We keep losing orders for reading-corner lamps. Furniture shops want a tripod table lamp with a drum shade that looks like it belongs with their chairs and sideboards, and we have nothing to show them. I'd like one for the American market, 10,000 a year, built for about $45 before packing. We have the usual lighting works: metal, wood and shade departments and a finishing line, plus foundries, moulders, machinists and lamp-parts dealers we can call on.

It stands on a side table 450 mm square. Keep it under 900 mm tall, 550 mm across and 6.5 kg. It takes the common 150 W three-way bulb (E26, 120 V, 67 mm across, 134 mm long). Someone in the next chair should get direct light on a book 900 mm from the lamp, at tabletop height. With their eyes about 650 mm above the table they shouldn't see the bulb or socket. They must be able to work the switch with the shade on, and swap the shade for one from any lamp shop.

It has to pass UL 153: upright on an 8 degree slope, a 156 N pull on the cord, and at least 1.5 m of cord free outside the lamp. People will also bump it, so 5 N sideways at the very top mustn't start it tipping. They'll lean a hand on the frame (say 80 N) and carry it by the top. It must stay tight through dry winters and damp summers, and if it does loosen, the owner should be able to put it right.

## Design

**Where the feet go**

I start with tipping, because it fixes the stance. I allow 5.8 kg, which is 57 N. A tripod tips over the line between two feet, so 5 N at 800 mm height needs that line at least 5 × 800 / 57 = 70 mm from the axis.

Upright legs under the same head would put the line only about 61 mm out, and the lamp would go at 4.3 N. A 15 degree splay puts the feet 231 mm from the axis, so with the lamp in the middle of the table one could overhang the edge, 225 mm out. I take 10.5 degrees. The feet reach 191 mm from the axis, on a 382 mm circle, and the pads put the tipping line 105 mm out.

**Light, eye line and height**

The reader's book decides the shade's width. The bulb's centre sits about 155 mm above the lower hoop. Light from there that just clears the rim of a 400 mm shade lands about 840 mm out at tabletop height, so the book would get less than half of the bulb. A 492 mm shade gives about 1,040 mm and stays inside the 550 mm limit.

The width also helps with heat. At 245 mm from the bulb, 150 W spreads to 150 / (4π × 0.245²) = 200 W/m². About 210 mm of air lies between glass and wall, and the drum is open at top and bottom.

The shade could hang from the socket or from a harp. Customers must be able to fit a shop-bought shade and lift the lamp by its top. A harp with a 1/4-27 stud does both and keeps the lifting load off the socket. I buy the trade's 9 1/2 inch harp, whose feet spring into a saddle and are locked by sleeves.

Neck, harp, washer and finial add 316 mm above the legs, so the height limit allows legs of 584 mm at most. I make them 484 mm, which keeps the weight lower and gives 800 mm overall. The shade then runs from 522 to 784 mm, with the socket and bulb behind it. The 38 mm between leg tops and shade lets a hand in to the knob.

**Holding wood to steel**

The lamp has to sit among furniture, so the legs are stained maple. Each is one piece, 32 mm thick, with a 44 mm wide shank and a 77 mm tall head reaching in to a steel hub. The grain follows the shank, so the bolt through the head crosses about 76 mm of wood that moves with the seasons. At 0.25% per percent of moisture and a swing of 3% up or down, that is about 0.6 mm either way. Flat-sawn hard maple moves about 0.35%, or 0.8 mm, so before release the boards' cut has to be specified or the springs worked out for that.

A plain bolt can't follow this. At 610 N, an M6 rod stretches only about 0.01 mm over that length. So I put four disc springs in series under each head. Tightening 1.5 turns past first touch takes up 1.5 of their 2.8 mm. I estimate 430 to 740 N over the year, still to be tested. Under an 18 mm washer that is at most 740 / 216 = 3.4 MPa, against about 5 MPa that I allow across the grain.

I design for 100 N on the hub rather than 80. With the lamp's weight, each leg takes 157 / 3 = 52 N. Friction at the hub holds 0.3 × 430 = 129 N. Two 4 mm rings round the hub also enter 5 mm slots in the leg heads, so a slack joint can drop only 0.5 mm before steel carries it.

I consider leaving the legs unbraced. A 40 N outward knock at a foot puts 19 Nm on the hub joint, about its top edge, and the bolt at its weakest resists 430 × 0.0385 = 17 Nm. The joint would open. A steel disc near the feet therefore ties the legs together, through three lugs and a second set of bolts. At 3 mm it weighs 1.2 kg, low down where weight helps. At 5 mm it would add 0.8 kg and take my 5.8 kg past the limit of 6.5.

**The hub at $45**

Hub and rings could be turned from one bar, but a 100 mm billet 77 mm long weighs 4.7 kg and about four fifths of it becomes swarf. I weld a 48 × 7 mm tube, two rings and two end plates, 0.96 kg in all. At 10,000 lamps a year, dies pay for the rings, plates, disc and spider washer. The rings' weld chamfers face away from each other, which leaves the 16 mm between them clear for the bolts. The threads in hub and lugs are cut after welding.

The bolts are bought M6 rods, 100 and 60 mm long, with a steel cap locked on each as its head. At 60,000 caps a year, cold heading beats turning. A hook spanner in the cap's side hole lets the owner retighten it.

The legs are CNC routed from planed board, which asks for a rounded knee and slots with round ends. Neck and finial are turned from free-cutting bar. The frame's steel, the neck and the finial are powder coated bronze with their threads masked.

**Stem and cord**

A 1/8 IP lamp pipe runs through hub, neck and saddle, and two nuts squeeze the stack. The three-way socket screws 6.4 mm onto the pipe, and a set screw stops it turning when the bulb is changed. Socket, pipe, harp, saddle and cord parts are all bought.

The cord leaves through a grip, is pressed into a groove down the front leg, and passes the disc in a strain-relief bush. About 0.53 m lies inside the lamp, so I need a set longer than 2.03 m and buy the 2.44 m one. The bush also keeps a snag low, 83 mm above the table. The lamp slides at about 0.5 × 57 = 28.5 N, well before the 72 N that would tip it.

The earth core reaches hub and harp through the pipe and toothed washers.

**The drum**

The wall is 0.5 mm white PET with linen laminated on it, cut flat and rolled onto two 4 mm wire hoops. A 15 mm taped lap at the back absorbs scatter in the hoops. Three 5 mm spokes carry the upper hoop.

**Order of assembly**

1. Weld and coat the hub, and the disc with its lugs.
2. Slide the legs onto the rings and up to the disc's lugs, tighten the bolts on a flat plate, and stick on the felt pads.
3. Fit pipe, neck, saddle and nuts.
4. Screw on the socket's cap, wire and close the socket, grip the cord, press it into its groove, snap in the bush, and test polarity, earth and insulation.
5. Weld the spokes to washer and hoop, roll the drum on, tape the lap and bind the rims.
6. Fit harp, bulb, shade and finial.

**Check against the brief**

- Table 450 mm square: met, feet on a 382 mm circle.
- Height, width, mass: met at 800 mm, 492 mm and 5.8 kg.
- Light on the book: met with the shade level, about 1,040 mm.
- Bulb and socket hidden at 650 mm: met with the shade level, as it covers 522 to 784 mm. Tilted far on the harp's swivel, it can show the socket.
- 150 W three-way bulb: it fits, with 16 mm to the harp. Shade temperature is to be tested.
- Switch with the shade on: met, from below.
- Shop-bought shade: met for washer-fitted shades. The finial also clamps the common 10.5 mm hole.
- 8 degree slope: met. With the centre of mass at an estimated 340 mm, it tips at atan(105 / 340) = 17 degrees.
- 5 N at the top: met, about 7 N.
- 80 N on the frame: met by calculation, at 100 N. Friction holds 129 N against 52 N a leg, and the splayed feet put 52 × 0.159 = 8 Nm on a hub joint that resists 17 Nm.
- Carried by the top: the harp wire sees about 28.5 × 42 / 6.28 = 190 MPa from the weight and about 200 MPa from its own springing, which spring steel takes. The sprung feet are to be tested.
- 156 N cord pull: to be tested on grip and bush.
- Free cord: met, 1.9 m.
- Tight through the seasons: to be tested. The caps can be retightened with a hook spanner, which has to be packed with the lamp.
- $45: not costed. Parts, labour and finishing have to be priced before release. The welded hub, blanked rounds, headed caps and bought lamp parts serve it.

Some weak spots are still open. Clamping depends on the springs and on someone counting turns. The cord has only 0.1 mm of room in its 6.5 mm grip, so I must agree its largest diameter with the supplier or buy a wider bushing. The tube's bore scatters by about 0.2 mm, which uses half the plates' weld gap. The disc has no earth connection of its own and relies on the cord's jacket and the bush. It needs a bonding lead to the hub, which isn't in the model yet.

design.py (build123d, millimetres) builds the pieces and their assembly, and ends with product, the parts list, where each made piece names the folder of its shop programs. Its other words: bodies: what moves as one, the first standing still; joins: how the copies of a body hold; joints: a tree, each at 0 in the pose drawn; holds_by: the pair that keeps a setting, or hand, or load; stops: copies that meet at the end of a range; cables: drawn only; order: each copy with the way it comes from, and how far; show: about six seconds of the product at work; slack: loose by nature, but captive; in_place: wound, tied or threaded where it sits; carries: the load of its use; yearly: how many are made in a year; spec: the ratings, loads, sizes and flows of such a product.

FILE: design.py
"""Tripod table lamp: three wooden legs on a steel hub and brace disc, with a drum shade on a harp."""
from math import cos, degrees, radians, sin, tan

from build123d import *


HEIGHT = 800
LEG_ANGLES = (-90, 30, 150)

# Legs: radii are from the lamp's axis, heights from the table
SPLAY = 10.5
LEG_T, LEG_W = 32, 44
LEG_TOP, HEAD_H, HEAD_R = 484, 77, 21.5
FOOT_R, SOLE, HEEL_Z = 191, 15, 44
CORNER_R, EDGE_R = 2, 1.5
KNEE_R = 3  # the cutter leaves the inside of the knee round
SLOT_W = 5  # leaves each ring 0.5 either way, for welding and coats
GROOVE_W, GROOVE_DEPTH, GROOVE_ZS = 6, 7, (120, 355)  # in one leg; 0.4 narrower than the cord, to grip it
PAD_L, PAD_W, PAD_T, PAD_R = 26, 11, 1, 183

# Hub, rings and brace disc
HUB_D = 48
HUB_WALL, PLATE_T, PLATE_HOLE = 7, 3, 11
WELD_GAP, WELD_CHAMFER = 0.4, 2
RING_D, RING_T, RING_PITCH = 100, 4, 20
DISC_D, DISC_T, DISC_Z = 258, 3, 88
LUG_W, LUG_H, LUG_L = 20, 12, 15  # its end bears on as much wood as a washer does

# The caps are the heads of the M6 leg bolts. Each is turned 1.5 turns past first touch (1.2 Nm, 610 N), which takes up
# 1.5 of its disc springs' 2.8 travel. As the wood moves 0.6 either way, 430 to 740 N remain: 3.5 MPa at most.
CAP_D, CAP_H, CAP_EDGE = 20, 12, 1.5
CAP_SINK, CAP_GRIP, CAP_THREAD, CAP_DRILL_DEPTH = 3, 8, 9.5, 11.5
KEY_D, KEY_DEPTH, KEY_Z = 3, 4, 10.5  # a hole in the cap's side takes a hook spanner's pin
BOLT_D, TAP_DRILL, LONG_BOLT, SHORT_BOLT = 6, 5, 100, 60
WASHER_D, WASHER_HOLE, WASHER_T = 18, 6.4, 1.6  # ISO 7093
SPRING_D, SPRING_HOLE, SPRING_H = 18, 6.2, 4.1  # four discs in series, 5.6 high when free
BOLT_HOLE, SEAT_D = 7, 21

# Stem, on a lamp pipe with the 1/8-27 IP thread
NECK_D = 21
NECK_H, NECK_EDGE = 46, 0.5  # its top is inside the shade
COLLAR_D, COLLAR_H, COLLAR_EDGE = 24, 3, 1
PIPE_D, PIPE_BORE, PIPE_L, PIPE_OUT, PIPE_HOLE = 10.3, 7.5, 149, 10, 10.5
PITCH_27 = 25.4 / 27
NUT_AF, NUT_H, LOCK_D, LOCK_T = 14, 3, 17, 0.8  # the trade's thin nut outlasts the hollow pipe
GRIP_D, GRIP_H, GRIP_THREAD, GRIP_BORE = 14, 24, 11, 6.5
BUSH_R, BUSH_HOLE, BUSH_D, BUSH_HEAD, BUSH_L, BUSH_BARB = 104, 12.7, 15, 3, 8, 0.5  # in the disc

# E26 turn-knob socket, A21 bulb, SVT 18/3 cord and NEMA 5-15P plug
E26_D, E26_PITCH, E26_DEPTH = 26.3, 25.4 / 7, 24
SOCKET_D, SOCKET_H, SOCKET_HUB_D, SOCKET_HUB_H = 33, 68, 17, 7
ROOM_D, ROOM_TOP, TERMINAL_R, TERMINAL_H, TERMINAL_ANGLES = 29, 26, 9, 3, (0, 120, 240)
KNOB_Z, KNOB_D, KNOB_L, SPINDLE_D, SPINDLE_IN, SPINDLE_OUT = 34, 10, 14, 4, 8, 22
SET_SCREW_D, SET_SCREW_L = 3, 3
BULB_D, BULB_L = 67, 134
CORD_D, CORE_D, JACKET_Z = 6.4, 2, 10
CORD_L = 2440
PLUG_W, PLUG_L, PLUG_H, PLUG_Y = 23, 36, 25, 330
BLADE_PITCH, BLADE_W, BLADE_T, BLADE_L = 12.7, 6.35, 1.5, 16
EARTH_DROP, EARTH_D, EARTH_L = 11.9, 4.75, 20

# Shade
SHADE_D, SHADE_H, BAND_W = 492, 262, 5.5
CLOTH_T, WALL_T, HOOP_WIRE, TAPE_T, RIM_WRAP = 0.3, 0.5, 4, 0.1, 215
LAP_W, TUCK, TUCK_ANGLE, SEAM_AT = 15, 7.5, 30, 90  # the taped lap, at the back, takes up the hoops' scatter
SPOKE_D, SPOKE_START = 5, 8
SPIDER_D, SPIDER_HOLE, SPIDER_T = 32, 6.8, 3  # the hole centres on the harp's stud

# The trade's detachable 9 1/2 inch harp and its 1/8 IP saddle; stud and finial have the 1/4-27 thread
HARP_H, HARP_WIRE, HARP_FOOT_X, HARP_X, HARP_TOP_X, HARP_SHANK = 241.3, 4, 30, 52, 20, 62
HARP_FLARE, HARP_SLOPE, HARP_R = 30, 35, 15
HARP_SPREAD = 12  # each foot stands so much wider when free, and presses into its ear with 6 N
SPADE_W, SPADE_T, SPADE_H, HARP_PLAY = 8, 1.6, 7, 0.2
STRIP_T, STRIP_R, SADDLE_W, SHOULDER_H = 2, 1, 24, 14
EAR_D, EAR_H, EAR_EDGE, EAR_FLARE, EAR_LEAD = 7, 32, 1, 5, 45
SLEEVE_WALL, SLEEVE_L, SLEEVE_R, SLEEVE_LIFT = 0.8, 20, 1.5, 20
BRACKET_L, BRACKET_W, BRACKET_H, BRACKET_DROP = 22, 18, 13, 8
STUD_D, STUD_L, STUD_EDGE = 6.35, 12, 0.5
FINIAL_D, FINIAL_CROWN = 21, 1.5
FINIAL_STEM_D, FINIAL_STEM_H = 14, 7
FINIAL_THREAD, FINIAL_DRILL, FINIAL_DRILL_DEPTH = 12, 5.4, 15

# Sizes that follow from the above
HUB_Z = LEG_TOP - HEAD_H
UPPER_BOLT_Z = HUB_Z + HEAD_H / 2
LOWER_BOLT_Z = DISC_Z - LUG_H / 2
BOLT_ZS = (UPPER_BOLT_Z, LOWER_BOLT_Z)
SEAT_DEPTH = CAP_SINK + SPRING_H + WASHER_T
RING_ZS = [UPPER_BOLT_Z + side * RING_PITCH / 2 for side in (-1, 1)]
SADDLE_Z = LEG_TOP + NECK_H
SOCKET_Z = SADDLE_Z + STRIP_T + LOCK_T + NUT_H
LOWER_NUT_Z = HUB_Z - LOCK_T - NUT_H
PIPE_Z = LOWER_NUT_Z - PIPE_OUT
BRACKET_Z = SADDLE_Z + HARP_H
SWIVEL_Z = BRACKET_Z - BRACKET_DROP
FINIAL_Z = BRACKET_Z + SPIDER_T
FINIAL_H = HEIGHT - FINIAL_Z
COVER_R = SHADE_D / 2 - 2 * CLOTH_T
WALL_R = COVER_R - WALL_T
RIM_R = (HOOP_WIRE + WALL_T + CLOTH_T) / 2 + TAPE_T
HOOP_R = WALL_R - TAPE_T - HOOP_WIRE / 2
HOOP_PITCH = SHADE_H - 2 * (RIM_R + CLOTH_T)
TUCK_H = HOOP_PITCH - HOOP_WIRE
LAP_ANGLE = degrees((LAP_W + TUCK * sin(radians(TUCK_ANGLE))) / WALL_R)
SPOKE_Z = FINIAL_Z + SPOKE_D / 2
SPOKE_L = HOOP_R + HOOP_WIRE / 4 - SPOKE_START
SHADE_Z = SPOKE_Z + (SPOKE_D + HOOP_WIRE - HOOP_PITCH) / 2  # its middle

BOARD = Plane.XY.rotated((0, 0, -SPLAY))  # a leg's (radius, height) plane, turned so that the shank follows the grain
UP = (Align.CENTER, Align.CENTER, Align.MIN)
DOWN = (Align.CENTER, Align.CENTER, Align.MAX)


def outer_r(z):
    """Radius of a leg's outer edge at height z."""
    return FOOT_R - (z - PAD_T) * tan(radians(SPLAY))


def inner_r(z):
    """Radius of a leg's inner edge at height z."""
    return outer_r(z) - LEG_W / cos(radians(SPLAY))


# (radius, height, corner radius), anticlockwise from the foot
LEG_OUTLINE = [(FOOT_R, PAD_T, CORNER_R), (outer_r(LEG_TOP), LEG_TOP, CORNER_R), (HEAD_R, LEG_TOP, CORNER_R),
               (HEAD_R, HUB_Z, CORNER_R), (inner_r(HUB_Z), HUB_Z, KNEE_R), (inner_r(HEEL_Z), HEEL_Z, CORNER_R),
               (FOOT_R - SOLE, PAD_T, CORNER_R)]

# (x, z) of the harp's right half above the saddle's base, from the foot upward
HARP_TOP = HARP_H - BRACKET_DROP
HARP_HALF = [(HARP_FOOT_X, STRIP_T + SPADE_H), (HARP_FOOT_X, HARP_SHANK),
             (HARP_X, HARP_SHANK + (HARP_X - HARP_FOOT_X) / tan(radians(HARP_FLARE))),
             (HARP_X, HARP_TOP - (HARP_X - HARP_TOP_X) / tan(radians(HARP_SLOPE))), (HARP_TOP_X, HARP_TOP)]


def ring(d, hole, height):
    """A washer or a length of tube, standing on z = 0."""
    with BuildPart() as p:
        with BuildSketch():
            Circle(d / 2)
            Circle(hole / 2, mode=Mode.SUBTRACT)
        extrude(amount=height)
    return p.part


def make_leg():
    with BuildPart() as p:
        with BuildSketch(BOARD) as outline:
            Polygon(*[corner[:2] for corner in LEG_OUTLINE], align=None)
            for r, z, radius in LEG_OUTLINE:
                fillet(outline.vertices().sort_by_distance((r, z, 0))[0], radius)
        extrude(amount=LEG_T / 2, both=True)
        fillet(p.faces().filter_by(Plane.XY).edges(), EDGE_R)
        with BuildSketch(BOARD):  # slots for the rings
            with Locations(*[(0, z) for z in RING_ZS]):
                SlotCenterToCenter(RING_D, SLOT_W)
        extrude(amount=LEG_T, both=True, mode=Mode.SUBTRACT)
        with Locations(BOARD * Pos(0, UPPER_BOLT_Z) * Rot(90, 0, 0)):  # cove that seats on the hub
            Cylinder(HUB_D / 2, 2 * HEAD_H, mode=Mode.SUBTRACT)
        # The bolts lie level, to pass between the rings; so do the caps, in seats sunk into the edge
        with Locations(*[BOARD * Pos(outer_r(z) - SEAT_DEPTH, z) * Rot(0, 90, 0) for z in BOLT_ZS]):
            Cylinder(SEAT_D / 2, 2 * SEAT_DEPTH, align=UP, mode=Mode.SUBTRACT)
            Cylinder(BOLT_HOLE / 2, LONG_BOLT, align=DOWN, mode=Mode.SUBTRACT)
    return p.part


def make_cord_leg():
    """The cord is pressed into a groove down its inner edge."""
    top, bottom = [BOARD.from_local_coords((inner_r(z), z)) for z in GROOVE_ZS[::-1]]
    with BuildPart() as p:
        add(make_leg())
        with BuildSketch(Plane.YZ.offset(top.X)):
            SlotCenterPoint(((top.Y + bottom.Y) / 2, 0), (top.Y, 0), GROOVE_W)
        extrude(amount=GROOVE_DEPTH, both=True, mode=Mode.SUBTRACT)
    return p.part


def make_foot_pad():
    with BuildPart() as p:
        with BuildSketch():
            RectangleRounded(PAD_W, PAD_L, CORNER_R)
        extrude(amount=PAD_T)
    return p.part


def make_hub_tube():
    with BuildPart() as p:
        Cylinder(HUB_D / 2, HEAD_H)
        Hole(HUB_D / 2 - HUB_WALL)
        with Locations(*[Rot(0, 0, a) * Rot(0, 90, 0) for a in LEG_ANGLES]):
            Cylinder(BOLT_D / 2, HUB_D, align=UP, mode=Mode.SUBTRACT)
    return p.part


def make_hub_plate():
    return ring(HUB_D - 2 * HUB_WALL - WELD_GAP, PLATE_HOLE, PLATE_T)


def make_ring():
    """The chamfer takes the weld, which is dressed flush."""
    with BuildPart() as p:
        Cylinder(RING_D / 2, RING_T)
        Hole((HUB_D + WELD_GAP) / 2)
        chamfer(p.faces().sort_by(Axis.Z)[-1].inner_wires()[0].edges(), WELD_CHAMFER)
    return p.part


def make_brace_disc():
    with BuildPart() as p:
        Cylinder(DISC_D / 2, DISC_T, align=UP)
        with Locations((0, -BUSH_R, DISC_T)):
            Hole(BUSH_HOLE / 2)
    return p.part


def make_lug():
    """Flat bar along x; its mitred end bears on the leg."""
    with BuildPart() as p:
        Box(2 * LUG_L, LUG_W, LUG_H)
        split(bisect_by=Plane.YZ.rotated((0, -SPLAY, 0)), keep=Keep.BOTTOM)
        with Locations(Plane.YZ):
            Hole(BOLT_D / 2)
    return p.part


def make_bolt_cap():
    with BuildPart() as p:
        Cylinder(CAP_D / 2, CAP_SINK + CAP_H, align=UP)
        fillet(p.edges().sort_by(Axis.Z)[-1], CAP_EDGE)
        Cylinder(BOLT_D / 2, CAP_THREAD, align=UP, mode=Mode.SUBTRACT)
        Cylinder(TAP_DRILL / 2, CAP_DRILL_DEPTH, align=UP, mode=Mode.SUBTRACT)
        with Locations(Pos(CAP_D / 2, 0, KEY_Z) * Rot(0, 90, 0)):
            Hole(KEY_D / 2, KEY_DEPTH)
    return p.part


def make_neck():
    with BuildPart() as p:
        Cylinder(COLLAR_D / 2, COLLAR_H, align=UP)
        fillet(p.edges().sort_by(Axis.Z)[-1], COLLAR_EDGE)
        Cylinder(NECK_D / 2, NECK_H, align=UP)
        chamfer(p.edges().sort_by(Axis.Z)[-1], NECK_EDGE)
        Hole(PIPE_HOLE / 2)
    return p.part


def make_finial():
    with BuildPart() as p:
        with BuildSketch(Plane.XZ):
            with BuildLine():
                rim = (FINIAL_D / 2, FINIAL_H - FINIAL_CROWN)
                Polyline((0, FINIAL_H), (0, 0), (FINIAL_STEM_D / 2, 0), (FINIAL_STEM_D / 2, FINIAL_STEM_H),
                         (FINIAL_D / 2, FINIAL_STEM_H + (FINIAL_D - FINIAL_STEM_D) / 2), rim)
                TangentArc((0, FINIAL_H), rim, tangent=(1, 0))
            make_face()
        revolve(axis=Axis.Z)
        Cylinder(STUD_D / 2, FINIAL_THREAD, align=UP, mode=Mode.SUBTRACT)
        Cylinder(FINIAL_DRILL / 2, FINIAL_DRILL_DEPTH, align=UP, mode=Mode.SUBTRACT)
    return p.part


def lapped_drum(r, t):
    """A layer of the shade, from hoop to hoop. From +x on, its narrower end runs inward between them and laps its start."""
    with BuildPart() as p:
        for height, axis, angle in ((HOOP_PITCH, -Axis.Z, 360 - TUCK_ANGLE),
                                    (TUCK_H, Axis((TUCK, 0, 0), (0, 0, 1)), TUCK_ANGLE + LAP_ANGLE)):
            with BuildSketch(Plane.XZ):
                with Locations((r + t / 2, 0)):
                    Rectangle(t, height)
            revolve(axis=axis, revolution_arc=angle)
    return p.part


def make_shade_wall():
    """The stiff white backing."""
    return lapped_drum(WALL_R, WALL_T)


def make_shade_cover():
    """Off-white linen, laminated on the backing."""
    return lapped_drum(COVER_R, CLOTH_T)


def make_hoop():
    """Rolled wire, butt welded."""
    with BuildPart() as p:
        Torus(HOOP_R, HOOP_WIRE / 2)
    return p.part


def make_spoke():
    with BuildPart() as p:
        Cylinder(SPOKE_D / 2, SPOKE_L, align=UP)
    return p.part


def make_spider_washer():
    return ring(SPIDER_D, SPIDER_HOLE, SPIDER_T)


# Bought parts

def make_bolt(length):
    with BuildPart() as p:
        Cylinder(BOLT_D / 2, length, align=DOWN)
    return p.part


def make_saddle():
    """Each ear is a channel, open inward, that wedges the harp's wire. Its sloping top leads the foot in."""
    ear_z, mouth = STRIP_T + SPADE_H + HARP_PLAY, HARP_WIRE / 2 + EAR_D * tan(radians(EAR_FLARE))
    with BuildPart() as p:
        with Locations((HARP_FOOT_X, 0, ear_z)):
            Cylinder(EAR_D / 2, EAR_H - ear_z, align=UP)
        chamfer(p.edges().sort_by(Axis.Z)[-1], EAR_EDGE)
        with BuildSketch():
            with Locations((HARP_FOOT_X, 0)):
                Circle(HARP_WIRE / 2)
                Polygon((0, HARP_WIRE / 2), (-EAR_D, mouth), (-EAR_D, -mouth), (0, -HARP_WIRE / 2), align=None)
        extrude(amount=EAR_H, mode=Mode.SUBTRACT)
        split(bisect_by=Plane(Pos(HARP_FOOT_X + EAR_D / 2 - EAR_EDGE, 0, EAR_H) * Rot(0, -EAR_LEAD, 0)), keep=Keep.BOTTOM)
        mirror(about=Plane.YZ)
        with BuildSketch(Plane.XZ):
            inside = 2 * HARP_FOOT_X + HARP_WIRE
            with Locations((0, SHOULDER_H)):
                RectangleRounded(inside + 2 * STRIP_T, 2 * SHOULDER_H, STRIP_R + STRIP_T)
                RectangleRounded(inside, 2 * (SHOULDER_H - STRIP_T), STRIP_R, mode=Mode.SUBTRACT)
            split(bisect_by=Plane.XZ.offset(-SHOULDER_H))
        extrude(amount=SADDLE_W / 2, both=True)
        Hole(PIPE_HOLE / 2)
    return p.part


def make_harp():
    """As it sits, sprung outward into the ears. Its flattened feet stand on the saddle, catch under the ears,
    and keep the sleeves on the loose harp. With the sleeves up, a squeeze of 4 a side frees them."""
    with BuildPart() as p:
        with BuildLine(Plane.XZ) as path:
            FilletPolyline(*HARP_HALF, *[(-x, z) for x, z in HARP_HALF[::-1]], radius=HARP_R)
        with BuildSketch(Plane.XY.offset(STRIP_T + SPADE_H)):
            with Locations((HARP_FOOT_X, 0)):
                Circle(HARP_WIRE / 2)
        sweep(path=path.line)
        with BuildSketch(Plane.XY.offset(STRIP_T)):
            with GridLocations(2 * HARP_FOOT_X, 0, 2, 1):
                SlotOverall(SPADE_W, SPADE_T, rotation=90)
        extrude(amount=SPADE_H)
        with Locations((0, 0, HARP_TOP)):  # pinched between the bracket's cheeks
            Box(BRACKET_L - 2 * STRIP_T - HARP_PLAY, SPADE_W, SPADE_T)
    return p.part


def make_harp_sleeve():
    """Slides on the wire and drops over the ear, which locks the foot in it."""
    with BuildPart() as p:
        Cylinder((EAR_D + HARP_PLAY) / 2 + SLEEVE_WALL, SLEEVE_L, align=UP)
        fillet(p.edges().sort_by(Axis.Z)[-1], SLEEVE_R)
        offset(amount=-SLEEVE_WALL, openings=p.faces().sort_by(Axis.Z)[0])
        Hole((HARP_WIRE + HARP_PLAY) / 2)
    return p.part


def make_harp_bracket():
    """A channel that carries the shade's stud. Its cheeks are closed tight on the wire, as a friction swivel of 1 Nm."""
    with BuildPart() as p:
        with BuildSketch(Plane.XZ):
            with Locations((0, -BRACKET_H)):
                RectangleRounded(BRACKET_L, 2 * BRACKET_H, STRIP_R + STRIP_T)
                RectangleRounded(BRACKET_L - 2 * STRIP_T, 2 * (BRACKET_H - STRIP_T), STRIP_R, mode=Mode.SUBTRACT)
        extrude(amount=BRACKET_W / 2, both=True)
        split(bisect_by=Plane.XY.offset(-BRACKET_H))
        with Locations(Pos(0, 0, -BRACKET_DROP) * Rot(0, 90, 0)):
            Hole(HARP_WIRE / 2)
        Cylinder(STUD_D / 2, STUD_L, align=UP)
        chamfer(p.edges().sort_by(Axis.Z)[-1], STUD_EDGE)
    return p.part


def make_rim_binding():
    """Cloth tape, stuck over the linen's cut edge and turned round the hoop."""
    with BuildPart() as p:
        with BuildSketch(Plane.XZ):
            with BuildLine():
                r, skirt = SHADE_D / 2 - CLOTH_T, RIM_R + CLOTH_T - BAND_W
                inner, outer = [CenterArc((r - RIM_R, 0), RIM_R + t, 0, RIM_WRAP) for t in (0, CLOTH_T)]
                Line(inner @ 1, outer @ 1)
                Polyline(inner @ 0, (r, skirt), (SHADE_D / 2, skirt), outer @ 0)
            make_face()
        revolve(axis=Axis.Z)
    return p.part


def make_cord_bush():
    """Snaps into the disc from above, and pinches the cord as it goes in."""
    with BuildPart() as p:
        Cylinder(BUSH_D / 2, BUSH_HEAD, align=UP)
        Cylinder(BUSH_HOLE / 2, DISC_T, align=DOWN)
        with Locations((0, 0, -DISC_T)):
            Cone(BUSH_HOLE / 2 - BUSH_BARB, BUSH_HOLE / 2 + BUSH_BARB, BUSH_L - DISC_T, align=DOWN)
        Hole(GRIP_BORE / 2)  # without its jaw
    return p.part


def make_pipe_nut():
    with BuildPart() as p:
        with BuildSketch():
            RegularPolygon(NUT_AF / 2, 6, major_radius=False)
            Circle(PIPE_D / 2, mode=Mode.SUBTRACT)
        extrude(amount=NUT_H)
    return p.part


def make_cord_grip():
    """Screws on the pipe; its collet closes on the cord's jacket."""
    with BuildPart() as p:
        Cylinder(GRIP_D / 2, GRIP_H, align=DOWN)
        Hole(GRIP_BORE / 2)
        fillet(p.edges().group_by(Axis.Z)[0], 1.5)
        Hole(PIPE_D / 2, GRIP_THREAD)
    return p.part


def make_socket():
    with BuildPart() as p:
        with Locations((0, 0, SOCKET_HUB_H)):
            Cylinder(SOCKET_D / 2, SOCKET_H - SOCKET_HUB_H, align=UP)
        fillet(p.edges().sort_by(Axis.Z)[0], 4)
        Cylinder(SOCKET_HUB_D / 2, SOCKET_HUB_H, align=UP)
        Cylinder(PIPE_D / 2, ROOM_TOP, align=UP, mode=Mode.SUBTRACT)
        with Locations((0, 0, ROOM_TOP)):  # wiring room under the live, neutral and earth terminals
            Cylinder(ROOM_D / 2, ROOM_TOP - SOCKET_HUB_H - 2, align=DOWN, mode=Mode.SUBTRACT)
            with PolarLocations(TERMINAL_R, len(TERMINAL_ANGLES)):
                Cylinder(3, TERMINAL_H, align=DOWN)
        with Locations((0, 0, SOCKET_H)):
            Hole(E26_D / 2, E26_DEPTH)
        with Locations(Pos(0, -SPINDLE_IN, KNOB_Z) * Rot(90, 0, 0)):
            Cylinder(SPINDLE_D / 2 + 0.05, SOCKET_D, align=UP, mode=Mode.SUBTRACT)
        with Locations(Pos(0, 0, SOCKET_HUB_H / 2) * Rot(-90, 0, 0)):
            Cylinder(SET_SCREW_D / 2, SOCKET_D, align=UP, mode=Mode.SUBTRACT)
    return p.part


def make_socket_knob():
    with BuildPart() as p:
        with BuildSketch(Plane.XY.offset(SPINDLE_OUT)):
            Circle(KNOB_D / 2)
            with PolarLocations(KNOB_D / 2, 12):
                Circle(0.6, mode=Mode.SUBTRACT)
        extrude(amount=KNOB_L)
        with BuildSketch(Plane.XY.offset(SPINDLE_IN)):
            Circle(SPINDLE_D / 2)
        extrude(amount=SPINDLE_OUT - SPINDLE_IN)
    return p.part


def make_set_screw():
    with BuildPart() as p:
        Cylinder(SET_SCREW_D / 2, SET_SCREW_L, align=DOWN)
        with BuildSketch():
            RegularPolygon(SET_SCREW_D / 4, 6, major_radius=False)
        extrude(amount=-SET_SCREW_D / 2, mode=Mode.SUBTRACT)
    return p.part


def make_bulb():
    with BuildPart() as p:
        with BuildSketch(Plane.XZ):
            with BuildLine():
                globe = CenterArc((0, BULB_L - BULB_D / 2), BULB_D / 2, -25, 115)
                Polyline(globe @ 1, (0, 0), (E26_D / 2, 0), (E26_D / 2, BULB_L / 4), globe @ 0)
            make_face()
        revolve(axis=Axis.Z)
    return p.part

def make_plug():
    along = (Align.CENTER, Align.MIN, Align.CENTER)
    with BuildPart() as p:
        Box(PLUG_W, PLUG_L, PLUG_H, align=along)
        fillet(p.edges(), 3)
        with Locations(*[(side * BLADE_PITCH / 2, PLUG_L, EARTH_DROP / 2) for side in (-1, 1)]):
            Box(BLADE_T, BLADE_L, BLADE_W, align=along)
        with Locations(Pos(0, PLUG_L, -EARTH_DROP / 2) * Rot(-90, 0, 0)):
            Cylinder(EARTH_D / 2, EARTH_L, align=UP)
    return p.part


if __name__ == "__main__":
    leg, pad, lug, cap, spoke = make_leg(), make_foot_pad(), make_lug(), make_bolt_cap(), make_spoke()
    hub_ring, plate, nut, sleeve, hoop = make_ring(), make_hub_plate(), make_pipe_nut(), make_harp_sleeve(), make_hoop()
    long_bolt, short_bolt, binding = make_bolt(LONG_BOLT), make_bolt(SHORT_BOLT), make_rim_binding()
    washer, toothed_washer = ring(WASHER_D, WASHER_HOLE, WASHER_T), ring(LOCK_D, PIPE_HOLE, LOCK_T)
    spring_washer = ring(SPRING_D, SPRING_HOLE, SPRING_H)  # the stack as fitted, drawn as a plain ring
    turns = [Rot(0, 0, a) for a in LEG_ANGLES]
    standing = [t * Rot(90, 0, 0) * Rot(0, 0, SPLAY) for t in turns]
    seats = [t * Pos(outer_r(z) - SEAT_DEPTH, 0, z) * Rot(0, 90, 0) for z in BOLT_ZS for t in turns]
    heads = [place * Pos(0, 0, WASHER_T + SPRING_H) for place in seats]
    shade = Pos(0, 0, SHADE_Z) * Rot(0, 0, SEAM_AT - TUCK_ANGLE)
    rims = [shade * Rot(flip, 0, 0) * Pos(0, 0, HOOP_PITCH / 2) for flip in (180, 0)]
    assembly = Compound(children=[
        standing[0] * make_cord_leg(),  # Cord leg-1
        *[place * leg for place in standing[1:]],  # Leg
        *[t * Pos(PAD_R, 0, 0) * pad for t in turns],  # Foot pad
        Pos(0, 0, UPPER_BOLT_Z) * make_hub_tube(),  # Hub tube-1
        *[Pos(0, 0, z) * plate for z in (HUB_Z, LEG_TOP - PLATE_T)],  # Hub plate
        *[Pos(0, 0, z) * Rot(flip, 0, 0) * hub_ring for z, flip in zip(RING_ZS, (180, 0))],  # Ring
        Pos(0, 0, DISC_Z) * make_brace_disc(),  # Brace disc-1
        *[t * Pos(inner_r(LOWER_BOLT_Z), 0, LOWER_BOLT_Z) * lug for t in turns],  # Lug
        *[place * washer for place in seats],  # Bolt washer
        *[place * Pos(0, 0, WASHER_T) * spring_washer for place in seats],  # Spring washer
        *[place * Pos(0, 0, CAP_GRIP) * long_bolt for place in heads[:3]],  # Long bolt
        *[place * Pos(0, 0, CAP_GRIP) * short_bolt for place in heads[3:]],  # Short bolt
        *[place * cap for place in heads],  # Bolt cap
        Pos(0, 0, PIPE_Z) * ring(PIPE_D, PIPE_BORE, PIPE_L),  # Lamp pipe-1
        *[Pos(0, 0, z) * toothed_washer for z in (HUB_Z - LOCK_T, SADDLE_Z + STRIP_T)],  # Toothed washer
        *[Pos(0, 0, z) * nut for z in (LOWER_NUT_Z, SOCKET_Z - NUT_H)],  # Pipe nut
        Pos(0, 0, LOWER_NUT_Z) * make_cord_grip(),  # Cord grip-1
        Pos(0, -BUSH_R, DISC_Z + DISC_T) * make_cord_bush(),  # Cord bush-1
        Pos(0, 0, LEG_TOP) * make_neck(),  # Neck-1
        Pos(0, 0, SADDLE_Z) * make_saddle(),  # Saddle-1
        Pos(0, 0, SOCKET_Z) * make_socket(),  # Socket-1
        Pos(0, 0, SOCKET_Z + KNOB_Z) * Rot(90, 0, 0) * make_socket_knob(),  # Socket knob-1
        Pos(0, PIPE_D / 2 + SET_SCREW_L, SOCKET_Z + SOCKET_HUB_H / 2) * Rot(-90, 0, 0) * make_set_screw(),  # Set screw-1
        Pos(0, 0, SOCKET_Z + SOCKET_H - E26_DEPTH) * make_bulb(),  # Bulb-1
        Pos(0, PLUG_Y, PLUG_H / 2) * make_plug(),  # Plug-1
        Pos(0, 0, SADDLE_Z) * make_harp(),  # Harp-1
        *[Pos(side * HARP_FOOT_X, 0, SADDLE_Z + SHOULDER_H) * sleeve for side in (-1, 1)],  # Harp sleeve
        Pos(0, 0, BRACKET_Z) * make_harp_bracket(),  # Harp bracket-1
        Pos(0, 0, BRACKET_Z) * make_spider_washer(),  # Spider washer-1
        *[t * Pos(SPOKE_START, 0, SPOKE_Z) * Rot(0, 90, 0) * spoke for t in turns],  # Spoke
        *[place * hoop for place in rims],  # Hoop
        shade * make_shade_wall(),  # Shade wall-1
        shade * make_shade_cover(),  # Shade cover-1
        *[place * binding for place in rims],  # Rim binding
        Pos(0, 0, FINIAL_Z) * make_finial(),  # Finial-1
    ])


def made(name, material, finish, **more):
    return {name: {"folder": name.lower().replace(" ", "_"), "material": material, "finish": finish, **more}}


def thread(male, d, pitch, start, end):
    """A thread on the piece's z axis."""
    return {"male": male, "d": d, "pitch": pitch, "from": [0, 0, start], "to": [0, 0, end]}


def outward(angle, rise=0):
    return [cos(radians(angle)) * cos(radians(rise)), sin(radians(angle)) * cos(radians(rise)), sin(radians(rise))]


def put(copies, way, travel):
    return {"put": copies.split(", "), "from": way, "travel": travel}


def cable(d, finish, *route):
    return {"d": d, "finish": finish, "through": [["frame", at, way] for at, way in route]}


def core(angle, finish):
    """A core of the cord, from its terminal in the socket into the jacket."""
    x, y, _ = outward(angle)
    spread = (CORD_D - CORE_D) / 3
    return cable(CORE_D, finish, ([x * TERMINAL_R, y * TERMINAL_R, SOCKET_Z + ROOM_TOP - TERMINAL_H], BELOW),
                 ([x * spread, y * spread, SOCKET_Z + JACKET_Z], BELOW))


def in_groove(z):
    """Place and direction of the cord in the front leg."""
    return [0, -inner_r(z) - (GROOVE_DEPTH - CORD_D / 2) / cos(radians(SPLAY)), z], outward(LEG_ANGLES[0], SPLAY - 90)


BRONZE, GLOSS_BRONZE, ZINC, NICKEL, WHITE = "#2e2520 paint", "#6a563e bronze", "zinc steel", "nickel", "white paint"
LINEN = "#f1efec fabric"
MILD, SHEET, FREE_CUTTING, HEADING = "mild steel S235", "steel DC01", "free-cutting steel 11SMnPb30", "cold-heading steel C10C"
SOCKET = "E26 three-way turn-knob lamp socket with switch, lined shell, earth terminal and 1/8 IP cap, 250 V 250 W"
HARP = {"bought": f"detachable harp 9 1/2 inch, feet {2 * (HARP_FOOT_X + HARP_SPREAD)} apart when free, "
                  "with two locking sleeves and a friction swivel top with 1/4-27 stud",
        "material": "spring steel", "finish": NICKEL}
ABOVE, BELOW = [0, 0, 1], [0, 0, -1]
LEGS = list(zip((1, 2, 3), ("Cord leg-1", "Leg-1", "Leg-2"), LEG_ANGLES))
BOLTS = [(n + row, f"{size} bolt-{n}", a) for row, size in ((0, "Long"), (3, "Short")) for n, _, a in LEGS]

product = {
    "name": "Tripod table lamp with drum shade",
    "yearly": 10000,
    "pieces": {
        **made("Leg", "maple", "#4a2814 walnut"),
        **made("Cord leg", "maple", "#4a2814 walnut"),
        **made("Foot pad", "felt", "#2b2019 felt"),
        **made("Hub tube", MILD, BRONZE),
        **made("Hub plate", SHEET, BRONZE),
        **made("Ring", SHEET, BRONZE),
        **made("Brace disc", SHEET, GLOSS_BRONZE),  # a metallic powder coat
        **made("Lug", MILD, GLOSS_BRONZE),
        **made("Bolt cap", HEADING, BRONZE, threads=[thread(False, BOLT_D, 1, 0, CAP_THREAD)]),
        **made("Neck", FREE_CUTTING, BRONZE),
        **made("Finial", FREE_CUTTING, BRONZE, threads=[thread(False, STUD_D, PITCH_27, 0, FINIAL_THREAD)]),
        **made("Spider washer", SHEET, WHITE),
        **made("Spoke", "structural steel S355", WHITE),
        **made("Hoop", MILD, WHITE),
        **made("Shade wall", "PET", "white plastic"),
        **made("Shade cover", "fabric", LINEN),
        "Rim binding": {"bought": "self-adhesive linen bias binding tape, 1/2 inch", "material": "fabric", "finish": LINEN},
        "Saddle": {"bought": "harp saddle with 1/8 IP slip hole", "material": MILD, "finish": NICKEL},
        "Harp": HARP,
        "Harp sleeve": {**HARP, "material": SHEET},
        "Harp bracket": {**HARP, "material": SHEET, "threads": [thread(True, STUD_D, PITCH_27, 0, STUD_L)]},
        "Long bolt": {"bought": f"ROD M{BOLT_D}x{LONG_BOLT}"},
        "Short bolt": {"bought": f"ROD M{BOLT_D}x{SHORT_BOLT}"},
        "Bolt washer": {"bought": f"large washer ISO 7093 M{BOLT_D}", "material": MILD, "finish": ZINC},
        "Spring washer": {"bought": f"stack of four disc springs DIN 2093 {SPRING_D} x {SPRING_HOLE} x 0.7, in series",
                          "material": "spring steel", "finish": "blackened steel", "grams": 5},
        "Set screw": {"bought": f"ISO4026 M{SET_SCREW_D}x{SET_SCREW_L}"},
        "Lamp pipe": {"bought": f"threaded lamp pipe 1/8-27 IP x {PIPE_L}", "material": MILD, "finish": ZINC,
                      "threads": [thread(True, PIPE_D, PITCH_27, 0, PIPE_L)]},
        "Pipe nut": {"bought": "hexagon lamp locknut 1/8-27 IP", "material": MILD, "finish": ZINC,
                     "threads": [thread(False, PIPE_D, PITCH_27, 0, NUT_H)]},
        "Toothed washer": {"bought": "toothed lock washer 1/8 IP", "material": "spring steel",
                           "finish": ZINC},  # they lock the nuts and carry the earth to hub and saddle; drawn plain
        "Cord grip": {"bought": "strain-relief cord grip 1/8-27 IP with nylon collet and bushing, for SVT cord",
                      "material": "brass C360", "finish": BRONZE, "threads": [thread(False, PIPE_D, PITCH_27, 0, -GRIP_THREAD)]},
        "Cord bush": {"bought": "snap-in nylon strain-relief bushing for SVT cord, 1/2 inch hole", "material": "PA6",
                      "finish": "black plastic"},
        "Socket": {"bought": SOCKET, "material": "brass C260", "finish": "brass", "grams": 60,
                   "threads": [thread(False, PIPE_D, PITCH_27, 0, SOCKET_HUB_H),
                               thread(False, E26_D, E26_PITCH, SOCKET_H, SOCKET_H - E26_DEPTH),
                               {"male": False, "d": SET_SCREW_D, "pitch": 0.5, "from": [0, SOCKET_HUB_D / 2, SOCKET_HUB_H / 2],
                                "to": [0, PIPE_D / 2, SOCKET_HUB_H / 2]}]},
        "Socket knob": {"bought": SOCKET, "material": "bakelite", "finish": "black plastic", "grams": 3},
        "Bulb": {"bought": "three-way light bulb A21 E26 120 V 150 W", "material": "glass", "finish": "white glass",
                 "grams": 40, "threads": [thread(True, E26_D, E26_PITCH, 0, E26_DEPTH)]},
        "Plug": {"bought": f"earthed three-pin plug NEMA 5-15P 125 V with 3 A fuse, moulded on {CORD_L / 1000} m of SVT 18/3 cord",
                 "material": "PVC", "finish": "black plastic", "grams": 35},
    },
    "bodies": {"frame": [], "knob": ["Socket knob-1"], "sleeve 1": ["Harp sleeve-1"], "sleeve 2": ["Harp sleeve-2"],
               "shade": ["Harp bracket-1", "Spider washer-1", "Spoke-1", "Spoke-2", "Spoke-3", "Hoop-1", "Hoop-2",
                         "Shade wall-1", "Shade cover-1", "Rim binding-1", "Rim binding-2", "Finial-1"]},
    "joins": [
        *[[f"{piece}-{n}", "Hub tube-1", "weld"] for piece in ("Ring", "Hub plate") for n in (1, 2)],  # TIG, dressed flush
        *[[f"Lug-{n}", "Brace disc-1", "weld"] for n, *_ in LEGS],  # TIG, along both sides; tapped afterwards
        *[[f"Foot pad-{n}", leg, "glue"] for n, leg, _ in LEGS],
        ["Cord bush-1", "Brace disc-1", "snap"],
        ["Harp-1", "Saddle-1", "snap"],  # the feet ride down the ears' slopes and spring out under them
        *[[f"Spoke-{n}", piece, "weld"] for n, *_ in LEGS for piece in ("Spider washer-1", "Hoop-2")],  # resistance welds
        *[[f"Hoop-{n}", "Shade wall-1", "glue"] for n in (1, 2)],  # double-sided tape
        *[[f"Rim binding-{n}", piece, "glue"] for n in (1, 2) for piece in ("Shade cover-1", f"Hoop-{n}")],
        ["Shade cover-1", "Shade wall-1", "glue"],  # laminated
    ],
    "joints": [
        {"name": "switch", "type": "hinge", "on": "frame", "moves": "knob", "at": [0, 0, SOCKET_Z + KNOB_Z],
         "axis": [0, 1, 0], "holds_by": ["Socket knob-1", "Socket-1"]},  # clockwise only, in four detents
        {"name": "level", "type": "hinge", "on": "frame", "moves": "shade", "at": [0, 0, SWIVEL_Z], "axis": [1, 0, 0],
         "range": [-20, 20], "holds_by": ["Harp bracket-1", "Harp-1"]},
        *[{"name": f"unlock {n}", "type": "slide", "on": "frame", "moves": f"sleeve {n}", "axis": ABOVE, "slack": True,
           "at": [side * HARP_FOOT_X, 0, SADDLE_Z + EAR_H], "range": [0, SLEEVE_LIFT], "holds_by": "hand"}
          for n, side in ((1, -1), (2, 1))]],
    "stops": [{"joint": f"unlock {n}", "at": 0, "between": [f"Harp sleeve-{n}", "Saddle-1"]} for n in (1, 2)],
    "cables": [
        *map(core, TERMINAL_ANGLES, ("black plastic", "white plastic", "green plastic")),  # live, neutral, earth
        cable(CORD_D, "black plastic", ([0, 0, SOCKET_Z + JACKET_Z], BELOW), ([0, 0, LOWER_NUT_Z - GRIP_H], BELOW),
              in_groove(GROOVE_ZS[1] - 50), in_groove(GROOVE_ZS[0] + 50),
              ([0, -BUSH_R, DISC_Z + DISC_T + BUSH_HEAD], BELOW), ([0, -BUSH_R, DISC_Z + DISC_T - BUSH_L], BELOW),
              ([0, 0, CORD_D / 2], [0, 1, 0]), ([0, SHADE_D / 2, CORD_D / 2], [0, 1, 0]),
              ([0, PLUG_Y, PLUG_H / 2], [0, 1, 0]))],  # its free length is drawn short
    "order": [
        put("Hub tube-1", ABOVE, 10),
        put("Hub plate-1", BELOW, 20), put("Hub plate-2", ABOVE, 20), put("Ring-1", BELOW, 50), put("Ring-2", ABOVE, 50),
        put("Cord leg-1", outward(LEG_ANGLES[0]), 60),
        {"group": "brace", "steps": [put("Brace disc-1", ABOVE, 10), put("Lug-1, Lug-2, Lug-3", BELOW, 20)]},
        put("@brace", [0, 1, 0], 60),
        *[put(leg, outward(a), 60) for _, leg, a in LEGS[1:]],
        *[step for n, bolt, a in BOLTS for step in (
            {"group": f"bolt {n}", "steps": [put(bolt, ABOVE, 10), put(f"Bolt cap-{n}", outward(a), 20)]},  # with thread lock
            put(f"Bolt washer-{n}", outward(a), 20), put(f"Spring washer-{n}", outward(a), 20), put(f"@bolt {n}", outward(a), 110))],
        put("Foot pad-1, Foot pad-2, Foot pad-3", BELOW, 10),
        put("Lamp pipe-1", ABOVE, 100), put("Toothed washer-1", BELOW, 20), put("Pipe nut-1", BELOW, 20),
        put("Neck-1", ABOVE, 70), put("Saddle-1", ABOVE, 20), put("Toothed washer-2", ABOVE, 40), put("Pipe nut-2", ABOVE, 40),
        put("Socket-1, Socket knob-1", ABOVE, 40),  # its cap goes on first, and the shell once it is wired
        put("Set screw-1", [0, 1, 0], 20), put("Cord grip-1", BELOW, 20), put("Cord bush-1", ABOVE, 20), put("Plug-1", ABOVE, 20),
        put("Harp-1, Harp sleeve-1, Harp sleeve-2, Harp bracket-1", ABOVE, 80),  # squeezed; the sleeves drop last
        {"put": ["Bulb-1"], "path": [[0, 0, E26_DEPTH + 2], [0, -BULB_D, 0]]},
        {"group": "shade", "steps": [
            put("Spider washer-1", ABOVE, 10), put("Spoke-1, Spoke-2, Spoke-3", ABOVE, 20), put("Hoop-2", ABOVE, 20),
            {"group": "drum", "steps": [put("Shade wall-1", ABOVE, 10), put("Shade cover-1", ABOVE, 300)]},
            put("@drum", BELOW, 20), put("Hoop-1", BELOW, 20),  # laminated flat, then rolled on both hoops in a jig
            {"put": ["Rim binding-1", "Rim binding-2"], "in_place": "wound"}]},
        put("@shade", ABOVE, 300),
        put("Finial-1", ABOVE, 30),
    ],
    "show": [{"move": {"switch": 90}, "seconds": 1}, {"light": True, "seconds": 1.5},
             {"move": {"switch": 270}, "seconds": 2}, {"move": {"switch": 360}, "seconds": 1}, {"light": False, "seconds": 0.5}],
    "carries": [{"on": ["Hub tube-1"], "newtons": 100}],
    "spec": {"volts": 120, "watts": 150, "size": [SHADE_D, None, HEIGHT], "grams": 5800,
             "loads": [{"on": "Finial-1", "newtons": 55, "way": ABOVE},  # carried by its top
                       {"on": "Finial-1", "newtons": 7, "way": [0, 1, 0]},  # pushed until it starts to tip
                       *[{"on": grip, "newtons": 156, "way": BELOW} for grip in ("Cord grip-1", "Cord bush-1")]]},  # the cord's pull test
}
